A small workshop that sells to folk players wants an eight-string, fretless, kite-shaped dulcimer. Its buyers play at home and in small groups, with the instrument on a table or across the lap. One hand strums. The other stops the melody strings with a finger or a short stick and slides between notes while the remaining strings drone. Many buyers leave it on show between sessions, so it should carry some traditional ornament. They also travel with it in a stock padded case, and they buy replacement strings singly from any guitar shop.

The workshop has ordinary woodworking machines and no budget for special tooling.

| Need | Target or limit |
|---|---|
| Volume | 40 a year |
| Inside of case | 1,100 x 350 x 110 mm |
| Mass | at most 2.0 kg |
| Strings | eight steel guitar strings, 0.36 to 0.76 mm, with ball ends 4 mm across and 3 mm long |
| Tuning | D4 D4 D4, A3 A3, D3 D3 D3 |
| String spacing over the playing area | 10 to 13 mm |
| Melody range | open string to the octave, at most 15 cents sharp from pressing |
| Total string pull | 800 N held permanently; nothing lets go at 1,200 N |
| Retuning | finger and thumb, at most 0.15 N m; pitch stays when released |
| Room air | 30 to 65% relative humidity over a year |
| Cost aim | materials and bought parts 150 euros, bench work 20 hours |

**Design reasoning**

**What the strings ask for**

The strings set most of this instrument, so I start with them. A plain 0.36 mm steel string weighs 0.80 g/m. At D4 (294 Hz) and a sounding length of 578 mm it pulls 0.0008 x (2 x 0.578 x 294)² = 92 N. For the whole set I estimate 700 N, to be confirmed with the strings themselves, and I allow 110 N for any one string.

Pull grows with the square of length. At 640 mm the set would reach 700 x (640/578)² = 858 N, over the 800 N limit. A short scale fails differently. Pressing a string stretches it, and for the same string height the sharpening grows with the inverse fourth power of length. At 578 mm I can hold it to 10 cents at the octave, as worked below; at 500 mm that becomes 18. So 578 mm it is, with the strings parallel at 11.5 mm pitch.

**A box made of straight lines**

The kite suits the cost aim, because its four sides can be straight. Bent sides would need a heated former and hours at it. I saw 3 mm walnut strips 70 mm high and mitre them at the wide corners. Mahogany blocks stand behind the mitres and at both ends, and a small walnut cap closes the tail.

With 3 mm plates the box is 76 mm deep. It holds about 8.2 litres, and the 82 mm soundhole gives an air resonance near 54.6 x √(0.00528 / (0.0082 x 0.073)) = 162 Hz, a little above the D3 drones at 147 Hz. A 50 mm box would be handier in the case, but its resonance would sit near 200 Hz. The figure is an estimate; I will listen for it on the first box.

Both plates are 3 mm plywood of three equal plies, with cedar faces on the top and walnut on the back. Between 30 and 65% humidity wood takes up about 6 points of moisture, and a solid walnut back 299 mm wide would grow 299 x 0.0019 x 6 = 3.4 mm against braces that hardly lengthen. The crossed middle ply holds this to about 299 x 0.0003 x 6 = 0.5 mm. It may cost some tone, and the top weighs about 0.1 kg more than solid cedar. Plain 6 mm plates without braces would save five parts. But each plate covers 0.14 m², so the extra wood would add about 0.5 kg and break the mass limit, and the top would still be weak across its grain. I keep 3 mm and glue three spruce braces under the top and two braces on the back. Spruce linings, 6 x 14 mm, widen the glue edge from 3 mm to 9 mm, and their notches locate most of the braces. The lower back brace is mahogany and sits in the corner blocks.

**Holding 800 N at the tail**

A guitar-style bridge that anchors the strings would put 800 N at 17.6 mm above a thin top, a 14 N m tipping moment. I separate the jobs. A rosewood tailpiece over the tail block takes the pull, and the bridge only supports the strings.

The balls sit in a hollow behind a 15 mm thick bar, and the strings pass through 2 mm holes 4.5 mm above the top. The tailpiece has about 2,800 mm² of glue, so 1,200 N is 0.43 MPa in average shear. Three 3 x 25 mm screws reach the tail block, with pearl dots over their heads. The two front screws pass between string holes with only 0.8 mm of wood on each side, so those holes need a drilling jig.

The strings bend about 6.4 degrees over the bridge, which presses down with 800 x sin 6.4° = 89 N. The brace below is 10 x 16 mm and 208 mm long. As a simple beam with that load at its middle, it sinks 89 x 208³ / (48 x 10,000 x 3,413) = 0.5 mm, or about 0.6 mm with its ends scalloped to 8 mm, before counting help from the top.

A loose bridge could be slid to correct the length. With no frets there is nothing to match, so I seat it 0.5 mm deep in the top. The price is that the scale can never be changed.

**A surface to stop against**

The board is 12 mm thick. Strings leave the nut 12.3 mm above the top and reach the bridge at 17.6 mm, so they clear the board by 0.3 mm at the nut and the playing surface by 2.95 mm at the octave. Pressing there strains the string by 2 x (2.95/578)² = 0.000052, or 10.4 MPa on 904 MPa, which is 10 cents.

The mahogany board is 278.5 mm long and the octave falls 10.5 mm beyond it, on the rosewood end piece. That piece keeps the full 89 mm width for its first 15 mm, so all three melody strings can be stopped there. Mahogany will wear under steel strings sooner than rosewood would. I accept that on the large piece, since it can be planed from the same stock as the head.

**Head and tuners**

A friction peg of 6 mm would need 110 N x 3.3 mm = 0.36 N m, over twice the limit, and zither pins need a key. I buy mandolin tuner strips, four on a plate, geared 14 to 1. The ideal button torque is 0.026 N m; worm friction may triple it. The worm's lead angle is atan(2.2 / 17.6) = 7 degrees, shallow enough that friction should hold the setting. Two bought strips also cost far less time than eight fitted pegs.

The head is 14 mm thick and tapers 7 degrees a side, so the strips follow its edges. It leans back 10 degrees; if it were level, strings to the farthest posts would cross the nut almost straight and would not stay down. A scroll and a maple diamond supply the ornament.

Head and heel in one piece would need a board 117 mm thick, mostly cut away. I make the head from a 55 mm board and glue a separate heel beneath it with two 6 x 30 mm beech dowels. At 1,200 N their 2,220 mm² glue face carries 0.54 MPa on average. The strings' lever raises the peak to an estimated 3 MPa.

The heel carries a dovetail 12 mm long, driven into the head block from the back. It narrows toward the top, so the lift of the strings wedges it tighter. It stops 2 mm short of the back, and the socket is 0.5 mm deeper than the tail, so the flanks make contact first.

**Making forty**

Apart from the carved scroll, every wooden part I make is sawn, routed or drilled. Plates are routed from bought plywood, with inside corners that suit a cutter. Lining and block notches run right through, so a straight cut makes them. Nut and bridge slots are cut with a slitting saw. Tuners, screws, dowels, dots and rubber feet are bought in standard sizes.

The order follows from the dovetail. Sides and blocks are glued in a mould, then the tail cap, linings and braces. The finished head is driven in while the back is open. The top goes on, then the back, both butting against the head's shoulder. Nut, board, end piece, bridge and tailpiece follow. The outside is sanded and thinly varnished; the nut stays bare so that strings slide. Tuners, feet and strings come last.

**Check against the brief**

- Volume: not shown; 40 a year needs no dedicated tooling beyond simple moulds and jigs, but at the 20 hours aimed for it takes 40 x 20 = 800 bench hours. A first build must be timed and set against the hours the workshop has.
- Case: met; 966 x 299 x 99 mm over scroll, lobes, feet and bridge.
- Mass: to be tested; I estimate 1.9 kg.
- Strings: met; slots 0.5 to 0.9 mm wide suit all eight gauges, and the 4 mm balls seat on 2 mm holes.
- Tuning: to be tested with the chosen strings.
- Spacing: met; 11.5 mm at nut and bridge alike.
- Melody range: met by calculation; the octave, at 10 cents sharp.
- String pull: to be tested, at 800 N over time and at 1,200 N on the head joint and tailpiece.
- Retuning: to be tested, for torque and for holding.
- Room air: to be tested. By the sum above, the plates move about 0.5 mm against their braces, where solid walnut would move 3.4 mm. A braced box has to be tried at 30% and at 65%, with its fingerboard on: that is solid, would move 89 x 0.0017 x 6 = 0.9 mm by itself, and is glued to a steadier top. Until a box passes, the instrument should be kept at 40 to 55%, so it needs a humidifier in a dry winter. That is narrower than the brief's range, so the need stays open: if the box fails, the solid board must give way to a cross-plied one, or the workshop be asked whether the humidifier will do.
- Cost: not costed; before release the materials and bought parts must be priced against 150 euros, and the bench work against 20 hours. Straight sides, bought tuner strips and the two-piece head serve it.

design.py (build123d, millimetres) builds the pieces and their assembly, and ends with product, the parts list, where each made piece names the folder of its shop programs. Its other words: bodies: what moves as one, the first standing still; joins: how the copies of a body hold; joints: a tree, each at 0 in the pose drawn; holds_by: the pair that keeps a setting, or hand, or load; couples: gears, screws, belts and cables; cables: drawn only; order: each copy with the way it comes from, and how far; show: about six seconds of the product at work; stands: false if it is held, hung or bolted down; carries: the load of its use; yearly: how many are made in a year; spec: the ratings, loads, sizes and flows of such a product.

FILE: design.py
"""Eight-string kite-shaped dulcimer with a scroll head."""

from math import cos, pi, radians, sin, sqrt, tan

from build123d import *


# Soundbox: X across, Y from the tail to the head, Z out of the top, whose outer face is Z = 0
DEPTH = 76
PLATE_T, SIDE_T = 3, 3
RIM_H = DEPTH - 2 * PLATE_T
NECK_Y, NECK_W = 785, 89
TIP_Y, TIP_R, EDGE_R = -5.5, 5, 1
TIP_ANGLE, LONG_BOW = 29, 2
SHOULDER_Y, LONG_START, SHOULDER_R = 247.5, (145, 288.5), 3
LOBE = (137, 252), (149.3, 268.5), (141.5, 284)
NOTCH_R = 1.1  # the notches beside each lobe keep the cutter's radius
HOLE_Y, HOLE_D = 268.5, 82
CORNER_X, CORNER_Y = 144, 266  # where the sides meet, under the lobes and inside their notches
SHORT_ANGLE, LONG_ANGLE = 28.5, 11  # the lean of the sides
CORNER_MITRE = (SHORT_ANGLE + LONG_ANGLE) / 2
CAP_Y, TAIL_Y, TAIL_BLOCK_Y, HEAD_BLOCK_Y = 5, 14, 80, 735
CORNER_BLOCK_X, CORNER_BLOCK_Y = 122, (245, 295)
LINING_T, LINING_H = 6, 14
GLUE_GAP = 0.1
HOUSING_PLAY = 0.5  # at the ends of the linings, and round the ends of the braces
FOOT_D, FOOT_H, FEET = 12, 4, [(-130, HOLE_Y), (130, HOLE_Y), (0, 760)]  # under the corner blocks and the head block

# Fittings on the top
BOARD_T, NUT_H, BRIDGE_H, TAILPIECE_T = 12, 13.5, 19.5, 10  # the strings clear the board by 0.3 at the nut and under 3 at its end
BOARD_Y = 500.5
MARKS, MARK_L, MARK_DEPTH = (511.5, 718), 46, 0.4  # lines scribed under the melody strings
END_OUTLINE = (NECK_W / 2, -15), (3, -39), (8, -47.5), (0, -57)
END_NECK_R, END_CORNER_R = 2.5, 1.2
NUT_T, NUT_R = 6, 3
NUT_Y = NECK_Y - NUT_T
BRIDGE_Y, BRIDGE_FOOT, BRIDGE_CREST = 199.5, (115, 9), (94, 2.5)
BRIDGE_SEAT = 0.5  # a recess that places the bridge over its brace and fixes the scale
ARCH_X, ARCH_R, ARCH_H = 16, 16, 5
TAILPIECE_INSET, TAILPIECE_TIP_R, TAILPIECE_CORNER_R, TAILPIECE_EDGE_R = 1.5, 4, 2.5, 2
BAR_Y, BAR_R, BAR_W = 72, 92, 15
SCOOP_Y, SCOOP_Z, SCOOP_R, SCOOP_SWEEP = 49.5, 2.5, 9, 120
DOTS = (-20.4, 60.5), (20.4, 60.5), (0, 34)
DOT_D, DOT_T, DOT_SEAT_D = 6.35, 1.5, 6.5  # standard 1/4 inch pearl dots, which hide the screws
TAIL_SCREW_D, TAIL_SCREW_L, TAIL_SCREW_HOLE, TAIL_PILOT_D, TAIL_PILOT_L = 3, 25, 3.2, 2.1, 16
TAIL_SCREW_Z = TAILPIECE_T - DOT_T - 0.5  # the heads lie clear under the dots
TOP_SCREW_HOLE = 4.5  # wide, since the top is set by its other end

# Strings, from the melody side to the bass side
GAUGES = 0.36, 0.36, 0.36, 0.56, 0.56, 0.66, 0.66, 0.76  # three plain, five wound; tuned D4 D4 D4 A3 A3 D3 D3 D3 they pull about 700 N
STRING_PITCH = 11.5
SLOT_DEPTH, NUT_FALL, BRIDGE_FALL = 1.5, -6, 3
SLOT_WIDTHS = [round(gauge + 0.1, 1) for gauge in GAUGES]
ANCHOR_PITCH = 6.8
ANCHOR_Z, ANCHOR_D = 4.5, 2  # string holes through the bar
BALL_D, BALL_L = 4, 3  # standard guitar ball end
STRING_XS = [(i - 3.5) * STRING_PITCH for i in range(8)]
ANCHOR_XS = [(i - 3.5) * ANCHOR_PITCH for i in range(8)]

# Braces: place along the box, width, height
UPPER_BRACE = 470, 6, 14
HOLE_BRACE = 320, 6, 14
BRIDGE_BRACE = BRIDGE_Y, 10, 16
BACK_BRACE = 280, 6, 14
BRACE_END_H, BRACE_END_L, SCALLOP_R = 8, 18, 60

# Head: Y along its face from the nut, Z out of the face
HEAD_Z, HEAD_ANGLE, HEAD_T = 6, 10, 14
HEAD_TAPER = 7
HEEL_Y, HEEL_R = 30, 4
HEEL_Z = -HEAD_T - HEEL_R
DOWELS, DOWEL_D, DOWEL_L, DOWEL_IN = [(-28, 17), (28, 17)], 6, 30, 12  # standard fluted dowels between head and heel
DOVETAIL_W, DOVETAIL_L, DOVETAIL_ANGLE, DOVETAIL_TAPER = 36, 12, 76, 4
DOVETAIL_Z, SOCKET_L = PLATE_T + 2 - DEPTH, DOVETAIL_L + 0.5  # it stops short of the back and of the socket's floor, so that its flanks wedge
SCROLL_Y, SCROLL_Z, SCROLL_R = 155, 10, 26
FLUTE_X, FLUTE_R, FLUTE_FLOOR = 14, 60, 24.6
FLARE_Y, FLARE_ANGLE = 159, 13
EYE_Y, EYE_Z, EYE_R, EYE_X, EYE_DOME = 148.5, 8, 19, 32, 1.7
THROAT_Y, THROAT_D = SCROLL_Y - SCROLL_R, 8
VOLUTE, VOLUTE_W, VOLUTE_X = (-17, 10, -7, 2), 2, 31.5  # spiral cut in each eye, by half turns
INLAY_Y, INLAY_W, INLAY_L, INLAY_T = 74, 15.5, 25.5, 1.5
INLAY_R = 0.8  # the pocket's corners keep the cutter's radius

# Tuners: standard four-on-a-plate mandolin strips, 6 posts at 23 pitch
POST_X, POST_Y, POST_PITCH, POST_D, POST_L = 30, 47.5, 23, 6, 23
POST_BORE = 6.2  # the waxed bore is the post's bearing
POST_NECK_D, POST_EYE_Z, WRAP_PITCH = 4.5, 20.5, 1.2
STRIP_W, STRIP_L, STRIP_T, TAB_X = 16, 100, 1.2, 5.6
TEETH, MODULE, WHEEL_T, WORM_Y, WORM_Z, TUNER_PLAY = 14, 0.7, 2.8, 7.7, -5, 0.05
SHAFT_D, BUTTON_X, BUTTON_D, BUTTON_T, BUTTON_RIM = 3.2, 22, 14, 6.5, 4
BUTTON_TURNS = {-1: (0, 75, 50, 60), 1: (115, 0, 0, 0)}
STRIP_SCREW_D, STRIP_SCREW_L, STRIP_PILOT_D, STRIP_PILOT_L = 2.2, 9.5, 1.5, 10
POSTS = [(0, i * POST_PITCH) for i in range(4)]
STRIP_SCREWS = [(0, i * POST_PITCH - 9) for i in range(5)]

BELOW = Align.CENTER, Align.CENTER, Align.MAX
ABOVE = Align.CENTER, Align.CENTER, Align.MIN
HEAD_ON_BOX = Pos(0, NECK_Y, HEAD_Z) * Rot(X=-HEAD_ANGLE)


def slope(angle):
    return tan(radians(angle))


def rim_angle(y):
    """The lean of the right-hand side at y."""
    return LONG_ANGLE if y > CORNER_Y else -SHORT_ANGLE


def rim_x(y, inset=SIDE_T):
    """Half the width of the rim at y, so far inside its outer face."""
    return CORNER_X - (y - CORNER_Y) * slope(rim_angle(y)) - inset / cos(radians(rim_angle(y)))


def head_x(y):
    """Half the width of the head at y."""
    return NECK_W / 2 - y * slope(HEAD_TAPER)


def shoulder_y(z):
    """Where head and heel meet the box, at z from the head's face."""
    return -z * slope(HEAD_ANGLE)


def flare_x(y):
    """Half the width of the scroll's outer turn, which widens as it rolls forward."""
    return max(head_x(y), head_x(FLARE_Y) + (FLARE_Y - y) * slope(FLARE_ANGLE))


def both_sides(points):
    """A symmetric outline from its right half."""
    return [*points, *((-x, y) for x, y in reversed(points) if x)]


def strip_place(hand):
    """Where a tuner strip lies behind the head: hand is 1 on the right, -1 on the left."""
    return Pos(hand * POST_X, POST_Y, -HEAD_T) * Rot(Z=hand * HEAD_TAPER)


def plate_outline():
    with BuildSketch() as outline:
        shoulder = (SHOULDER_Y - TIP_Y) * slope(TIP_ANGLE), SHOULDER_Y
        with BuildLine():
            Polyline((0, TIP_Y), shoulder, LOBE[0])
            ThreePointArc(*LOBE)
            Line(LOBE[2], LONG_START)
            SagittaArc(LONG_START, (NECK_W / 2, NECK_Y), -LONG_BOW)
            Line((NECK_W / 2, NECK_Y), (0, NECK_Y))
            mirror(about=Plane.YZ)
        make_face()
        for y, radius in (TIP_Y, TIP_R), (LOBE[0][1], NOTCH_R), (LOBE[2][1], NOTCH_R), (SHOULDER_Y, SHOULDER_R), (LONG_START[1], SHOULDER_R):
            fillet(outline.vertices().filter_by_position(Axis.Y, y - 0.01, y + 0.01), radius)
    return outline.sketch


def make_back():
    with BuildPart() as back:
        extrude(plate_outline(), -PLATE_T)
        fillet(back.edges().group_by(Axis.Z)[-1].filter_by_position(Axis.Y, -1, NECK_Y - 1), EDGE_R)
    return back.part


def make_top():
    with BuildPart() as top:
        add(make_back())
        with Locations((0, HOLE_Y)):
            Hole(HOLE_D / 2)
        fillet(top.edges(Select.LAST).group_by(Axis.Z)[-1], EDGE_R)
        with Locations(*DOTS):
            Hole(TOP_SCREW_HOLE / 2)
        extrude(bridge_seat(), -BRIDGE_SEAT, mode=Mode.SUBTRACT)
    return top.part


def run(y0, y1):
    """The length of rim between two stations."""
    return (y1 - y0) / cos(radians(rim_angle((y0 + y1) / 2)))


def mitred_strip(length, thick, high, start, end):
    """A strip along Y with its outer face on X = 0, and each end mitred by so many degrees."""
    with BuildPart() as strip:
        with BuildSketch():
            Polygon((0, 0), (0, length), (-thick, length + thick * slope(end)), (-thick, thick * slope(start)), align=None)
        extrude(amount=high / 2, both=True)
    return strip.part


LONG_SIDE = run(CORNER_Y, NECK_Y), SIDE_T, RIM_H, CORNER_MITRE, LONG_ANGLE
SHORT_SIDE = run(TAIL_Y, CORNER_Y), SIDE_T, RIM_H, -SHORT_ANGLE, -CORNER_MITRE


def make_long_side():
    return mitred_strip(*LONG_SIDE)


def make_short_side():
    return mitred_strip(*SHORT_SIDE)


# Linings: the stretch of rim between two blocks, the braces housed, and the edge that is notched
LONG_RUN = CORNER_BLOCK_Y[1] + HOUSING_PLAY, HEAD_BLOCK_Y - HOUSING_PLAY
SHORT_RUN = TAIL_BLOCK_Y + HOUSING_PLAY, CORNER_BLOCK_Y[0] - HOUSING_PLAY
LININGS = {
    "Long top lining right": (LONG_RUN, [HOLE_BRACE, UPPER_BRACE], 1),
    "Long top lining left": (LONG_RUN, [HOLE_BRACE, UPPER_BRACE], -1),
    "Long back lining right": (LONG_RUN, [UPPER_BRACE], -1),
    "Long back lining left": (LONG_RUN, [UPPER_BRACE], 1),
    "Short top lining right": (SHORT_RUN, [BRIDGE_BRACE], 1),
    "Short top lining left": (SHORT_RUN, [BRIDGE_BRACE], -1),
    "Short back lining": (SHORT_RUN, [], 1),
}


def lining_strip(stretch):
    return run(*stretch), LINING_T, LINING_H, rim_angle(stretch[0]), rim_angle(stretch[0])


def make_lining(stretch, braces, edge):
    with BuildPart() as lining:
        add(mitred_strip(*lining_strip(stretch)))
        for y, wide, _ in braces:
            with Locations(Pos(0, run(stretch[0], y), edge * LINING_H / 2) * Rot(Z=-rim_angle(y))):
                Box(4 * LINING_T, wide + 2 * HOUSING_PLAY, 2 * BRACE_END_H, mode=Mode.SUBTRACT)
    return lining.part


def brace_half(y):
    return rim_x(y, SIDE_T + HOUSING_PLAY)


def make_brace(y, wide, high):
    """A cross brace with its glue face on Z = 0, scalloped down to the ends that lie in the linings."""
    with BuildPart() as brace:
        with BuildSketch():
            Polygon(*both_sides([(brace_half(y + v), v) for v in (-wide / 2, wide / 2)]), align=None)
        extrude(amount=-high)
        with BuildSketch(Plane.XZ):
            with Locations((brace_half(y) - BRACE_END_L, -BRACE_END_H - SCALLOP_R)):
                SlotCenterPoint((BRACE_END_L, 0), (0, 0), 2 * SCALLOP_R)
            mirror(about=Plane.YZ)
        extrude(amount=wide, both=True, mode=Mode.SUBTRACT)
    return brace.part


def block_outline(y0, y1, inset=SIDE_T):
    """The room between the sides from y0 to y1, about y0."""
    return both_sides([(rim_x(y0, inset), 0), (rim_x(y1, inset), y1 - y0)])


def dovetail_x(z, y=0):
    """Half the width of the dovetail at height z in the box, y beyond its root."""
    return DOVETAIL_W / 2 - (z - DOVETAIL_Z) * slope(DOVETAIL_TAPER) + y / slope(DOVETAIL_ANGLE)


def dovetail(low, length):
    """As it lies in the box. It narrows toward the top, so the lift of the strings draws it tighter."""
    with BuildPart() as wedge:
        with BuildSketch(Plane.XY.offset(low)):
            Polygon(*both_sides([(dovetail_x(low, y), NECK_Y - y) for y in (length, 0)]), align=None)
        extrude(amount=DEPTH, dir=(-slope(DOVETAIL_TAPER), 0, 1))
        mirror(about=Plane.YZ, mode=Mode.INTERSECT)
    return wedge.part


def make_head_block():
    with BuildPart() as block:
        with BuildSketch():
            Polygon(*block_outline(HEAD_BLOCK_Y, NECK_Y), align=None)
        extrude(amount=-RIM_H)
        add(Pos(0, -HEAD_BLOCK_Y, PLATE_T) * dovetail(-DEPTH, SOCKET_L), mode=Mode.SUBTRACT)
    return block.part


def make_tail_block():
    with BuildPart() as block:
        with BuildSketch():
            Polygon(*block_outline(TAIL_Y, TAIL_BLOCK_Y), align=None)
        extrude(amount=-RIM_H)
        with Locations(*[(x, y - TAIL_Y) for x, y in DOTS]):
            Hole(TAIL_PILOT_D / 2, TAIL_PILOT_L)
    return block.part


def make_tail_cap():
    with BuildPart() as cap:
        with BuildSketch():
            Polygon(*block_outline(CAP_Y, TAIL_Y, 0), align=None)
        extrude(amount=-RIM_H)
    return cap.part


def corner_outline():
    """The corner block's section, about the outer corner of the sides."""
    bisector = Vector(-SIDE_T / cos(radians(CORNER_MITRE)), 0).rotate(Axis.Z, LONG_ANGLE - CORNER_MITRE)
    low, high = [(rim_x(y) - CORNER_X, y - CORNER_Y) for y in CORNER_BLOCK_Y]
    return [low, (bisector.X, bisector.Y), high, (CORNER_BLOCK_X - CORNER_X, high[1]), (CORNER_BLOCK_X - CORNER_X, low[1])]


def make_corner_block(edge):
    with BuildPart() as block:
        with BuildSketch():
            Polygon(*corner_outline(), align=None)
        extrude(amount=RIM_H / 2, both=True)
        with Locations((0, BACK_BRACE[0] - CORNER_Y, edge * RIM_H / 2)):
            Box(CORNER_X, BACK_BRACE[1] + 2 * HOUSING_PLAY, 2 * BRACE_END_H, mode=Mode.SUBTRACT)
    return block.part


def inlay_outline(gap=0):
    with BuildSketch() as outline:
        Polygon(*both_sides([(0, -INLAY_L / 2), (INLAY_W / 2, 0), (0, INLAY_L / 2)]), align=None)
        fillet(outline.vertices(), INLAY_R)
        if gap:
            offset(amount=gap)
    return outline.sketch


def make_inlay():
    with BuildPart() as inlay:
        extrude(inlay_outline(), -INLAY_T)
    return inlay.part


def volute_line():
    with BuildLine() as line:
        for a, b in zip(VOLUTE, VOLUTE[1:]):
            SagittaArc((EYE_Y + a, EYE_Z), (EYE_Y + b, EYE_Z), -abs(b - a) / 2)
    return line.wire()


def make_head():
    tip = SCROLL_Y + 2 * SCROLL_R
    with BuildPart() as drum:  # two flutes with a ridge between them
        with BuildSketch(Plane.XY.offset(SCROLL_Z)):
            with Locations((0, SCROLL_Y)):
                Rectangle(NECK_W, SCROLL_R, align=(Align.CENTER, Align.MIN))
            with Locations(*[(x, SCROLL_Y + FLUTE_FLOOR + FLUTE_R) for x in (-FLUTE_X, FLUTE_X)]):
                Circle(FLUTE_R, mode=Mode.SUBTRACT)
        revolve(axis=Axis((0, SCROLL_Y, SCROLL_Z), (1, 0, 0)))
    with BuildPart() as cheeks:  # the taper, and the flare above the throat
        with BuildSketch():
            Polygon(*both_sides([(head_x(y), y) for y in (0, tip)]), align=None)
        extrude(amount=2 * DEPTH, both=True)
        with BuildSketch(Plane.XY.offset(THROAT_D)):
            Polygon(*both_sides([(flare_x(y), y) for y in (THROAT_Y - THROAT_D, FLARE_Y)]), align=None)
        extrude(amount=DEPTH)
    with BuildPart() as eyes:  # the domed ends of the inner turn
        with BuildSketch(Plane.XY.offset(EYE_Z)):
            with BuildLine():
                root, rim, crown = head_x(EYE_Y + EYE_R) - 1, (EYE_X, EYE_Y + EYE_R), (EYE_X + EYE_DOME, EYE_Y)
                TangentArc(crown, rim, tangent=(0, 1))
                Polyline(rim, (root, EYE_Y + EYE_R), (root, EYE_Y), crown)
            make_face()
        revolve(axis=Axis((0, EYE_Y, EYE_Z), (1, 0, 0)))
        mirror(about=Plane.YZ)
    with BuildPart() as head:
        with BuildSketch(Plane.YZ):
            Polygon((0, 0), (shoulder_y(HEEL_Z), HEEL_Z), (HEEL_Y + HEEL_R, HEEL_Z), (HEEL_Y + HEEL_R, -HEAD_T), (SCROLL_Y, -HEAD_T),
                    (SCROLL_Y, THROAT_D / 2), (THROAT_Y, THROAT_D / 2), (THROAT_Y, 0), align=None)
            with Locations((HEEL_Y + HEEL_R, HEEL_Z)):
                Circle(HEEL_R, mode=Mode.SUBTRACT)
        extrude(amount=NECK_W, both=True)
        add(drum)
        add(cheeks, mode=Mode.INTERSECT)
        add(eyes)
        with BuildSketch(Plane.YZ):
            with Locations((THROAT_Y - THROAT_D / 2, THROAT_D / 2)):
                SlotCenterToCenter(THROAT_D, THROAT_D)
        extrude(amount=NECK_W, both=True, mode=Mode.SUBTRACT)
        for hand in -1, 1:
            with BuildSketch(Plane.YZ.offset(hand * VOLUTE_X)):
                make_face(volute_line().offset_2d(VOLUTE_W / 2).edges())
            extrude(amount=hand * 2 * EYE_DOME, mode=Mode.SUBTRACT)
            with Locations(strip_place(hand) * Rot(Y=180)):
                with Locations(*POSTS):
                    Hole(POST_BORE / 2, HEAD_T + 1)
                with Locations(*STRIP_SCREWS):
                    Hole(STRIP_PILOT_D / 2, STRIP_PILOT_L)
        with Locations(*[Pos(x, y, HEEL_Z) * Rot(Y=180) for x, y in DOWELS]):
            Hole((DOWEL_D + GLUE_GAP) / 2, DOWEL_IN + 1)
        extrude(Pos(0, INLAY_Y) * inlay_outline(GLUE_GAP), -INLAY_T, mode=Mode.SUBTRACT)
    return head.part


def make_heel():
    """The block under the head that carries the dovetail; it shares the head's origin."""
    box = HEAD_ON_BOX.inverse()
    with BuildPart() as heel:
        with BuildSketch():
            Polygon(*both_sides([(head_x(y), y) for y in (0, HEEL_Y)]), align=None)
        extrude(amount=-2 * DEPTH)
        split(bisect_by=Plane(box * Pos(0, NECK_Y) * Rot(X=-90)))
        split(bisect_by=Plane(box * Pos(0, 0, -DEPTH)))
        add(box * dovetail(DOVETAIL_Z, DOVETAIL_L))
        split(bisect_by=Plane.XY.offset(HEEL_Z), keep=Keep.BOTTOM)
        with Locations(*[(x, y, HEEL_Z) for x, y in DOWELS]):
            Hole((DOWEL_D + GLUE_GAP) / 2, DOWEL_L - DOWEL_IN + 1)
    return heel.part


def make_dowel():
    with BuildPart() as dowel:
        Cylinder(DOWEL_D / 2, DOWEL_L, align=BELOW)
        chamfer(dowel.edges().filter_by(GeomType.CIRCLE), 0.8)
    return dowel.part


def slot_places(high, fall):
    """The middle of each string slot's floor. It falls away behind the sounding length, so that the string leaves a clean edge."""
    return [Pos(x, 0, high - SLOT_DEPTH) * Rot(X=fall) for x in STRING_XS]


def string_slots(high, fall):
    """Upright walls, because the outer strings pull sideways harder than they press down."""
    with BuildPart() as slots:
        for place, wide in zip(slot_places(high, fall), SLOT_WIDTHS):
            with Locations(place):
                Box(wide, 2 * NUT_T, 2 * SLOT_DEPTH, align=ABOVE)
    return slots.part


def make_nut():
    with BuildPart() as nut:
        Box(NECK_W, NUT_T, NUT_H, align=ABOVE)
        fillet(nut.edges().group_by(Axis.Z)[-1].sort_by(Axis.Y)[-1], NUT_R)
        add(string_slots(NUT_H, NUT_FALL), mode=Mode.SUBTRACT)
    return nut.part


def make_fingerboard():
    with BuildPart() as board:
        Box(NECK_W, NUT_Y - BOARD_Y, BOARD_T, align=(Align.CENTER, Align.MIN, Align.MIN))
        fillet(board.edges().group_by(Axis.Z)[-1].filter_by(Axis.Y), EDGE_R)
        with BuildSketch(Plane.YZ.offset(-NECK_W / 2)):
            with Locations(*[(y - BOARD_Y, BOARD_T) for y in MARKS]):
                RegularPolygon(MARK_DEPTH, 4)
        extrude(amount=MARK_L, mode=Mode.SUBTRACT)
    return board.part


def end_outline():
    with BuildSketch() as outline:
        Polygon(*both_sides([*reversed(END_OUTLINE), (NECK_W / 2, 0)]), align=None)
        fillet(outline.vertices().group_by(Axis.Y)[2], END_NECK_R)
        fillet(outline.vertices().sort_by(Axis.Y)[:3], END_CORNER_R)
    return outline.sketch


def make_fingerboard_end():
    with BuildPart() as end:
        extrude(end_outline(), BOARD_T)
        fillet(end.edges().group_by(Axis.Z)[-1].sort_by(Axis.Y)[:-1], EDGE_R)
    return end.part


def bridge_outline(z):
    """The bridge's plan at height z: a bar with pointed ends that narrows to its crest."""
    length, wide = [foot + (crest - foot) * z / BRIDGE_H for foot, crest in zip(BRIDGE_FOOT, BRIDGE_CREST)]
    with BuildSketch() as outline:
        Polygon(*both_sides([(length / 2 - wide, -wide / 2), (length / 2, 0), (length / 2 - wide, wide / 2)]), align=None)
        fillet(outline.vertices(), wide / 4)
    return outline.sketch


def bridge_seat():
    return Pos(0, BRIDGE_Y) * offset(bridge_outline(0), GLUE_GAP, mode=Mode.PRIVATE)


def make_bridge():
    with BuildPart() as bridge:
        loft([Pos(0, 0, z) * bridge_outline(z) for z in (0, BRIDGE_H)])
        with BuildSketch(Plane.XZ):
            with Locations(*[(x, ARCH_H - ARCH_R) for x in (-ARCH_X, ARCH_X)]):
                Circle(ARCH_R)
        extrude(amount=BRIDGE_FOOT[1], both=True, mode=Mode.SUBTRACT)
        add(string_slots(BRIDGE_H, BRIDGE_FALL), mode=Mode.SUBTRACT)
    return bridge.part

def tailpiece_outline():
    apex = TIP_Y + TAILPIECE_INSET / sin(radians(TIP_ANGLE))
    with BuildSketch() as outline:
        Polygon(*both_sides([(0, apex), (BAR_R * slope(TIP_ANGLE), apex + BAR_R)]), align=None)
        with Locations((0, BAR_Y - BAR_R)):
            Circle(BAR_R, mode=Mode.INTERSECT)
        fillet(outline.vertices().group_by(Axis.Y)[-1], TAILPIECE_CORNER_R)
        fillet(outline.vertices().sort_by(Axis.Y)[0], TAILPIECE_TIP_R)
    return outline.sketch

def make_tailpiece():
    with BuildPart() as scoop:  # the hollow behind the bar, where the ball ends lie
        with Locations((0, SCOOP_Y + SCOOP_SWEEP, SCOOP_Z)):
            Cylinder(SCOOP_SWEEP + SCOOP_R, 2 * SCOOP_R, align=ABOVE)
        fillet(scoop.edges().sort_by(Axis.Z)[0], SCOOP_R)
        with Locations((0, BAR_Y - BAR_R)):
            Cylinder(BAR_R - BAR_W, 2 * TAILPIECE_T, align=ABOVE, mode=Mode.INTERSECT)
    with BuildPart() as tailpiece:
        extrude(tailpiece_outline(), TAILPIECE_T)
        fillet(tailpiece.edges().group_by(Axis.Z)[-1], TAILPIECE_EDGE_R)
        add(scoop, mode=Mode.SUBTRACT)
        with Locations(*[(x, y, TAILPIECE_T) for x, y in DOTS]):
            Hole(DOT_SEAT_D / 2, DOT_T)
        with Locations(*[(x, y, TAIL_SCREW_Z) for x, y in DOTS]):
            CounterSinkHole(TAIL_SCREW_HOLE / 2, TAIL_SCREW_D, counter_sink_angle=90)
        with BuildSketch(Plane.XZ.offset(-BAR_Y)):
            with Locations(*[(x, ANCHOR_Z) for x in ANCHOR_XS]):
                Circle(ANCHOR_D / 2)
        extrude(amount=BAR_Y - SCOOP_Y, mode=Mode.SUBTRACT)
    return tailpiece.part


def make_dot():
    with BuildPart() as dot:
        Cylinder(DOT_D / 2, DOT_T, align=BELOW)
    return dot.part


def make_foot():
    with BuildPart() as foot:
        Cone(0.42 * FOOT_D, FOOT_D / 2, FOOT_H, align=BELOW)
    return foot.part


def make_ball_end():
    with BuildPart() as ball:
        Cylinder(BALL_D / 2, BALL_L)
        fillet(ball.edges().filter_by(GeomType.CIRCLE), 0.5)
        Torus(BALL_D / 2, 0.5, mode=Mode.SUBTRACT)
        Hole(BALL_D / 5)
    return ball.part


def make_wood_screw(d, length):
    with BuildPart() as screw:
        with BuildSketch(Plane.XZ):
            Polygon((0, 0), (0, -length), (d / 30, -length), (d / 2, 1.2 * d - length), (d / 2, -d / 2), (d, 0), align=None)
        revolve()
        Box(2 * d, d / 5, d / 2, mode=Mode.SUBTRACT)
    return screw.part


def make_pan_screw(d, length):
    with BuildPart() as screw:
        with BuildSketch(Plane.XZ):
            Polygon((0, 0), (0, -length), (d / 11, -length), (d / 2, 0.8 * d - length), (d / 2, 0), align=None)
        revolve()
        Cylinder(0.95 * d, 0.83 * d, align=ABOVE)
        fillet(screw.edges().sort_by(Axis.Z)[-1], d / 3)
        with Locations((0, 0, 0.83 * d)):
            Box(2 * d, d / 5, d / 2, mode=Mode.SUBTRACT)
    return screw.part


def make_tuner_plate():
    with BuildPart() as plate:
        with BuildSketch():
            with Locations(STRIP_SCREWS[2]):
                RectangleRounded(STRIP_W, STRIP_L, STRIP_W / 2 - 1)
            with Locations(*POSTS):
                Circle(POST_NECK_D / 2 + TUNER_PLAY, mode=Mode.SUBTRACT)
            with Locations(*STRIP_SCREWS):
                Circle(STRIP_SCREW_D / 2 + 0.2, mode=Mode.SUBTRACT)
        extrude(amount=-STRIP_T)
        with BuildSketch(Plane.YZ.offset(TAB_X), Plane.YZ.offset(-TAB_X)):
            with Locations(*[(y + WORM_Y, WORM_Z) for _, y in POSTS]):
                Circle(3)
                Rectangle(6, -WORM_Z, align=(Align.CENTER, Align.MIN))
                Circle(SHAFT_D / 2 + TUNER_PLAY, mode=Mode.SUBTRACT)
        extrude(amount=STRIP_T / 2, both=True)
    return plate.part


def make_tuner_post():
    """The post, with two flats for the wheel and the head of the screw that keeps it on."""
    with BuildPart() as post:
        with Locations((0, 0, TUNER_PLAY)):
            Cylinder(POST_D / 2, POST_L, align=ABOVE)
            Cylinder(POST_NECK_D / 2, STRIP_T + 2 * TUNER_PLAY, align=BELOW)
        extrude(wheel_seat(), WORM_Z - WHEEL_T / 2)
        with Locations((0, 0, WORM_Z - WHEEL_T / 2)):
            Cylinder(POST_D / 2, 1.5, align=BELOW)
        fillet([post.edges().sort_by(Axis.Z)[k] for k in (0, -1)], 1)
        with Locations((0, 0, POST_EYE_Z)):
            Cylinder(0.8, 2 * POST_D, rotation=(90, 0, 0), mode=Mode.SUBTRACT)
    return post.part


def wheel_seat():
    with BuildSketch() as seat:
        Circle(POST_NECK_D / 2)
        Rectangle(POST_NECK_D - 1, POST_D, mode=Mode.INTERSECT)
    return seat.sketch


def make_tuner_wheel():
    pitch_r = TEETH * MODULE / 2
    with BuildPart() as wheel:
        with BuildSketch(Plane.XY.offset(WORM_Z)):
            Circle(pitch_r - 1.2 * MODULE)
            with PolarLocations(0, TEETH):
                Polygon(*both_sides([(0.5, pitch_r - 1), (0.5, pitch_r - 0.1), (0.2, pitch_r + MODULE)]), align=None)
        extrude(amount=WHEEL_T / 2, both=True)
        with Locations((0, 0, WORM_Z)):
            Cylinder(POST_D / 2 + 0.5, -WORM_Z - STRIP_T - TUNER_PLAY, align=ABOVE)
        extrude(wheel_seat(), 2 * WORM_Z, mode=Mode.SUBTRACT)
    return wheel.part


def make_tuner_worm():
    lead, pitch_r = pi * MODULE, WORM_Y - TEETH * MODULE / 2
    with BuildPart() as worm:
        with Locations((0, 0, -TAB_X - STRIP_T)):
            Cylinder(SHAFT_D / 2, TAB_X + STRIP_T + BUTTON_X, align=ABOVE)
        Cylinder(pitch_r - 1.2 * MODULE, 2 * TAB_X - STRIP_T - 2 * TUNER_PLAY)
        with BuildSketch(Plane.XZ):
            with Locations((0, -2 * lead)):
                Polygon((pitch_r - 1, -0.75), (pitch_r + MODULE, -0.15), (pitch_r + MODULE, 0.15), (pitch_r - 1, 0.75), align=None)
        sweep(path=Edge.make_helix(lead, 4 * lead, pitch_r, (0, 0, -2 * lead)), is_frenet=True)
    return worm.part


def make_tuner_button():
    with BuildPart() as button:
        with BuildSketch(Plane.XZ) as section:
            with BuildLine():
                crown, rim = (BUTTON_T / 2, 0), (BUTTON_RIM / 2, BUTTON_D / 2)
                TangentArc(crown, rim, tangent=(0, 1))
                mirror(about=Plane.YZ)
                Line(rim, (-rim[0], rim[1]))
                Line(crown, (-crown[0], 0))
            make_face()
            fillet(section.vertices().group_by(Axis.Y)[-1], 1.2)
        revolve(axis=Axis.X)
        Cylinder(SHAFT_D / 2, BUTTON_D, align=BELOW, mode=Mode.SUBTRACT)
    return button.part


BOX = Rot(X=90)
HEAD = BOX * HEAD_ON_BOX
NUT = BOX * Pos(0, NUT_Y + NUT_T / 2)
BRIDGE = BOX * Pos(0, BRIDGE_Y, -BRIDGE_SEAT)
TURNED = BOX * Pos(0, 0, -DEPTH) * Rot(Y=180)  # the box turned over: right becomes left, top becomes back
TUNERS = [(-1, i) for i in range(4)] + [(1, i) for i in reversed(range(4))]  # side and post of each string


def on_rim(y, inset, z):
    return Pos(rim_x(y, inset), y, z) * Rot(Z=rim_angle(y))


def lining_place(stretch, edge):
    return on_rim(stretch[0], SIDE_T, -DEPTH / 2 + edge * (RIM_H - LINING_H) / 2)


def post_seat(hand, i):
    return HEAD * strip_place(hand) * Pos(POSTS[i])


def post_place(hand, i):
    return post_seat(hand, i) * Rot(Z=(hand * BUTTON_TURNS[hand][i] - 90) / TEETH)


def key_place(hand, i):
    return post_seat(hand, i) * Pos(0, WORM_Y, WORM_Z) * Rot(Z=90 - 90 * hand) * Rot(Y=90) * Rot(Z=BUTTON_TURNS[hand][i])


def ball_place(x):
    return BOX * Pos(x, BAR_Y - BAR_R + sqrt((BAR_R - BAR_W - BALL_D / 2) ** 2 - x**2), ANCHOR_Z)


def point(place, *at):
    return (place * Pos(*at)).position if at else place.position


def string(n):
    """Round the ball end, through the tailpiece, over bridge and nut, twice round the post and into its eye."""
    d, (hand, i) = GAUGES[n], TUNERS[n]
    ball, wrap_r = ball_place(ANCHOR_XS[n]), (POST_D + d) / 2
    line = [point(ball, 0, BALL_D / 2, 0), point(BOX, ANCHOR_XS[n], BAR_Y, ANCHOR_Z)]
    line.append(point(BRIDGE * slot_places(BRIDGE_H, BRIDGE_FALL)[n], 0, BRIDGE_CREST[1] / 2, d / 2))
    line += [point(NUT * slot_places(NUT_H, NUT_FALL)[n], 0, y, d / 2) for y in (-NUT_T / 2, NUT_T / 2)]
    wraps = [post_seat(hand, i) * Rot(Z=-hand * 90 * k) * Pos(-hand * wrap_r, 0, POST_EYE_Z - WRAP_PITCH * (9 - k) / 4) for k in range(9)]
    line.append(point(wraps[0]))
    loop = [ball * Rot(Z=90 * k) * Pos(0, BALL_D / 2 - 0.5, 0) for k in range(4)]
    through = [["box", point(turn), -turn.x_axis.direction] for turn in loop]
    for a, b in zip(line, line[1:]):
        way = (b - a).normalized()
        through += [["box", a + way, way], ["box", b - way, way]]
    through += [["box", point(wrap), wrap.y_axis.direction] for wrap in wraps[1:]]
    through.append([f"post {n + 1}", point(post_seat(hand, i), 0, 0, POST_EYE_Z), -post_seat(hand, i).y_axis.direction])
    return {"d": d, "finish": "brass" if d > 0.5 else "nickel", "through": through}


if __name__ == "__main__":
    long_side, short_side, upper_brace = make_long_side(), make_short_side(), make_brace(*UPPER_BRACE)
    lining = {name: make_lining(*sizes) for name, sizes in LININGS.items()}
    plate, post, wheel, worm, button = make_tuner_plate(), make_tuner_post(), make_tuner_wheel(), make_tuner_worm(), make_tuner_button()
    dot, ball, dowel, foot = make_dot(), make_ball_end(), make_dowel(), make_foot()
    tail_screw, strip_screw = make_wood_screw(TAIL_SCREW_D, TAIL_SCREW_L), make_pan_screw(STRIP_SCREW_D, STRIP_SCREW_L)
    corner = Pos(CORNER_X, CORNER_Y, -DEPTH / 2)
    assembly = Compound(children=[
        BOX * make_top(),  # Top-1
        TURNED * make_back(),  # Back-1
        *[side * corner * Rot(Z=LONG_ANGLE) * long_side for side in (BOX, TURNED)],  # Long side
        *[side * on_rim(TAIL_Y, 0, -DEPTH / 2) * short_side for side in (BOX, TURNED)],  # Short side
        BOX * Pos(0, HEAD_BLOCK_Y, -PLATE_T) * make_head_block(),  # Head block-1
        BOX * Pos(0, TAIL_Y, -PLATE_T) * make_tail_block(),  # Tail block-1
        BOX * Pos(0, CAP_Y, -PLATE_T) * make_tail_cap(),  # Tail cap-1
        BOX * corner * make_corner_block(-1),  # Corner block right-1
        TURNED * corner * make_corner_block(1),  # Corner block left-1
        BOX * lining_place(LONG_RUN, 1) * lining["Long top lining right"],  # Long top lining right-1
        TURNED * lining_place(LONG_RUN, -1) * lining["Long top lining left"],  # Long top lining left-1
        BOX * lining_place(LONG_RUN, -1) * lining["Long back lining right"],  # Long back lining right-1
        TURNED * lining_place(LONG_RUN, 1) * lining["Long back lining left"],  # Long back lining left-1
        BOX * lining_place(SHORT_RUN, 1) * lining["Short top lining right"],  # Short top lining right-1
        TURNED * lining_place(SHORT_RUN, -1) * lining["Short top lining left"],  # Short top lining left-1
        *[side * lining_place(SHORT_RUN, edge) * lining["Short back lining"] for side, edge in ((BOX, -1), (TURNED, 1))],  # Short back lining
        *[side * Pos(0, UPPER_BRACE[0], -PLATE_T) * upper_brace for side in (BOX, TURNED)],  # Upper brace
        BOX * Pos(0, HOLE_BRACE[0], -PLATE_T) * make_brace(*HOLE_BRACE),  # Hole brace-1
        BOX * Pos(0, BRIDGE_BRACE[0], -PLATE_T) * make_brace(*BRIDGE_BRACE),  # Bridge brace-1
        TURNED * Pos(0, BACK_BRACE[0], -PLATE_T) * make_brace(*BACK_BRACE),  # Back brace-1
        HEAD * make_head(),  # Head-1
        HEAD * make_heel(),  # Heel-1
        *[HEAD * Pos(x, y, HEEL_Z + DOWEL_IN) * dowel for x, y in DOWELS],  # Dowel
        HEAD * Pos(0, INLAY_Y) * make_inlay(),  # Inlay-1
        NUT * make_nut(),  # Nut-1
        BOX * Pos(0, BOARD_Y) * make_fingerboard(),  # Fingerboard-1
        BOX * Pos(0, BOARD_Y) * make_fingerboard_end(),  # Fingerboard end-1
        BRIDGE * make_bridge(),  # Bridge-1
        BOX * make_tailpiece(),  # Tailpiece-1
        *[BOX * Pos(x, y, TAIL_SCREW_Z) * tail_screw for x, y in DOTS],  # Tailpiece screw
        *[BOX * Pos(x, y, TAILPIECE_T) * dot for x, y in DOTS],  # Dot
        *[ball_place(x) * ball for x in ANCHOR_XS],  # Ball end
        *[HEAD * strip_place(hand) * plate for hand in (-1, 1)],  # Tuner plate
        *[post_place(*tuner) * post for tuner in TUNERS],  # Tuner post
        *[post_place(*tuner) * wheel for tuner in TUNERS],  # Tuner wheel
        *[key_place(*tuner) * worm for tuner in TUNERS],  # Tuner worm
        *[key_place(*tuner) * Pos(0, 0, BUTTON_X) * button for tuner in TUNERS],  # Tuner button
        *[HEAD * strip_place(hand) * Pos(x, y, -STRIP_T) * Rot(Y=180) * strip_screw for hand in (-1, 1) for x, y in STRIP_SCREWS],  # Tuner screw
        *[BOX * Pos(x, y, -DEPTH) * foot for x, y in FEET],  # Foot
    ])


def made(material, *names, finish=None):
    return {name: {"folder": name.lower().replace(" ", "_"), "material": material, "finish": finish or material} for name in names}


def copies(name, first, last):
    return [f"{name}-{n}" for n in range(first, last + 1)]


def put(names, way, travel=30):
    return {"put": [names] if isinstance(names, str) else names, "from": way, "travel": travel}


TUNER = "mandolin tuner strip, 4 on a plate, 14:1"
FRONT, BEHIND, RIGHT, LEFT = (0, -1, 0), (0, 1, 0), (1, 0, 0), (-1, 0, 0)
FACE = HEAD.z_axis.direction
BLOCKS = ["Head block-1", "Tail block-1", "Corner block right-1", "Corner block left-1"]
SIDES = ["Long side-1", "Long side-2", "Short side-1", "Short side-2"]
TOP_LININGS = [f"{size} top lining {hand}-1" for size in ("Long", "Short") for hand in ("right", "left")]
BACK_LININGS = ["Long back lining right-1", "Long back lining left-1", *copies("Short back lining", 1, 2)]
TOP_BRACES, BACK_BRACES = ["Upper brace-1", "Hole brace-1", "Bridge brace-1"], ["Upper brace-2", "Back brace-1"]
GLUED = {
    "Top-1": [*SIDES, *BLOCKS, *TOP_LININGS, *TOP_BRACES, "Nut-1", "Fingerboard-1", "Fingerboard end-1", "Bridge-1", "Tailpiece-1"],
    "Back-1": [*SIDES, *BLOCKS, *BACK_LININGS, *BACK_BRACES, *copies("Foot", 1, 3)],
    "Head block-1": [*SIDES[:2], "Heel-1"],
    "Tail block-1": SIDES[2:],
    "Tail cap-1": ["Tail block-1", *SIDES[2:], "Top-1", "Back-1"],
    "Corner block right-1": [*SIDES[::2], "Back brace-1"],
    "Corner block left-1": [*SIDES[1::2], "Back brace-1"],
    **{lining: [side] for side, *linings in zip(SIDES, TOP_LININGS, BACK_LININGS) for lining in linings},
    "Long side-1": ["Short side-1"],
    "Long side-2": ["Short side-2"],
    "Upper brace-1": TOP_LININGS[:2],
    "Hole brace-1": TOP_LININGS[:2],
    "Bridge brace-1": TOP_LININGS[2:],
    "Upper brace-2": BACK_LININGS[:2],
    "Head-1": ["Heel-1", "Inlay-1", *copies("Dowel", 1, 2)],
    "Heel-1": copies("Dowel", 1, 2),
    "Fingerboard-1": ["Fingerboard end-1"],
    "Tailpiece-1": copies("Dot", 1, 3),
}
NUMBERED = list(enumerate(TUNERS, 1))

product = {
    "name": "Eight-string kite-shaped dulcimer",
    "yearly": 40,
    "pieces": {
        **made("plywood", "Top", finish="#c47434 wood"),  # three equal plies with cedar faces, their grain along the box
        **made("plywood", "Back", finish="walnut"),  # the same with walnut faces
        **made("walnut", "Long side", "Short side", "Tail cap"),
        **made("mahogany", "Head", "Heel", "Fingerboard", "Head block", "Tail block", "Corner block right", "Corner block left", "Back brace"),
        **made("spruce", *LININGS, "Upper brace", "Hole brace", "Bridge brace"),
        **made("rosewood", "Fingerboard end", "Bridge", "Tailpiece"),
        **made("rosewood", "Nut", finish="#221a16 rosewood"),  # dark heartwood, left bare so that the strings slide in its slots
        **made("maple", "Inlay"),
        "Tailpiece screw": {"bought": f"WOOD {TAIL_SCREW_D}x{TAIL_SCREW_L}"},
        "Tuner screw": {"bought": f"TAPPING {STRIP_SCREW_D}x{STRIP_SCREW_L}"},
        "Dowel": {"bought": f"fluted beech dowel {DOWEL_D} x {DOWEL_L}", "material": "beech", "finish": "beech", "grams": 0.6},
        "Foot": {"bought": f"FOOT {FOOT_D}x{FOOT_H}"},
        "Dot": {"bought": "pearl inlay dot, 1/4 inch", "material": "shell", "finish": "#cfc6a8 plastic", "grams": 0.1},  # polished shell
        "Ball end": {"bought": "ball end of a steel guitar string", "material": "brass", "finish": "brass", "grams": 0.2},  # comes on its string, whose pull holds it
        "Tuner plate": {"bought": TUNER, "material": "steel", "finish": "nickel", "grams": 17},
        "Tuner post": {"bought": TUNER, "material": "steel", "finish": "nickel", "grams": 6},
        "Tuner wheel": {"bought": TUNER, "material": "brass", "finish": "brass", "grams": 2},
        "Tuner worm": {"bought": TUNER, "material": "steel", "finish": "nickel", "grams": 3},
        "Tuner button": {"bought": TUNER, "material": "ABS", "finish": "#ecd9b0 plastic", "grams": 1},
    },
    "bodies": {
        "box": ["Top-1"],
        **{f"key {n}": [f"Tuner worm-{n}", f"Tuner button-{n}"] for n, _ in NUMBERED},
        **{f"post {n}": [f"Tuner post-{n}", f"Tuner wheel-{n}"] for n, _ in NUMBERED},
    },
    "joins": [[piece, other, "glue"] for piece, others in GLUED.items() for other in others],
    "joints": [
        {"name": f"{part} {n}", "type": "hinge", "on": "box", "moves": f"{part} {n}", "at": place.position, "axis": place.z_axis.direction,
         "holds_by": [f"Tuner worm-{n}", f"Tuner wheel-{n}"]}
        for n, tuner in NUMBERED for part, place in (("key", key_place(*tuner)), ("post", post_place(*tuner)))
    ],
    "couples": [{"follows": f"post {n}", "drive": f"key {n}", "ratio": hand / TEETH, "between": [f"Tuner wheel-{n}", f"Tuner worm-{n}"]} for n, (hand, _) in NUMBERED],
    "cables": [string(n) for n in range(8)],
    "order": [
        {"put": ["Head block-1"]},
        put("Long side-1", RIGHT), put("Long side-2", LEFT),
        put(BLOCKS[2:], FRONT, 80),
        put("Short side-1", (1, 0, -1)), put("Short side-2", (-1, 0, -1)),
        put("Tail block-1", FRONT, 80), put("Tail cap-1", (0, 0, -1)),
        put(TOP_LININGS, FRONT), put(BACK_LININGS, BEHIND),
        put(TOP_BRACES, FRONT), put(BACK_BRACES, BEHIND),  # the notches place the braces, in plain sight
        {"group": "head", "steps": [{"put": ["Head-1"]}, put("Inlay-1", FACE), put(copies("Dowel", 1, 2), -FACE), put("Heel-1", -FACE)]},
        put("@head", BEHIND, 100),
        put("Top-1", FRONT), put("Back-1", BEHIND),  # each butts against the shoulder, with its tip centred on the tail cap
        put("Nut-1", FRONT), put("Fingerboard-1", FRONT), put(["Fingerboard end-1", "Bridge-1", "Tailpiece-1"], FRONT),
        put(copies("Tailpiece screw", 1, 3), FRONT), put(copies("Dot", 1, 3), FRONT),
        *[put([f"Tuner plate-{k}", *(copy for part in ("post", "wheel", "worm", "button") for copy in copies(f"Tuner {part}", 4 * k - 3, 4 * k))], -FACE) for k in (1, 2)],
        put(copies("Tuner screw", 1, 10), -FACE), put(copies("Foot", 1, 3), BEHIND),
        put(copies("Ball end", 1, 8), FRONT),  # each string is threaded through the bar and wound up until its ball seats
    ],
    "show": [{"move": {f"key {n}": -360, f"key {9 - n}": -360}, "seconds": 1.5} for n in range(1, 5)],
    "carries": [{"on": ["Bridge-1"], "newtons": 120, "way": BEHIND}],
    "stands": False,
    "spec": {
        "size": [298, None, 965],
        "work": [{"drive": "key 1", "by": "finger", "out": "post 1", "travel": 360 / TEETH, "newtons": 110 * POST_D / 2}],
        "loads": [
            {"on": "Tailpiece-1", "newtons": 880, "way": [0, 0, 1], "at": point(BOX, 0, BAR_Y - BAR_W, ANCHOR_Z)},
            {"on": "Head-1", "newtons": 880, "way": -HEAD.y_axis.direction, "at": point(HEAD, 0, POST_Y + 1.5 * POST_PITCH, POST_EYE_Z - 2 * WRAP_PITCH - HEAD_T)},
        ],
    },
}
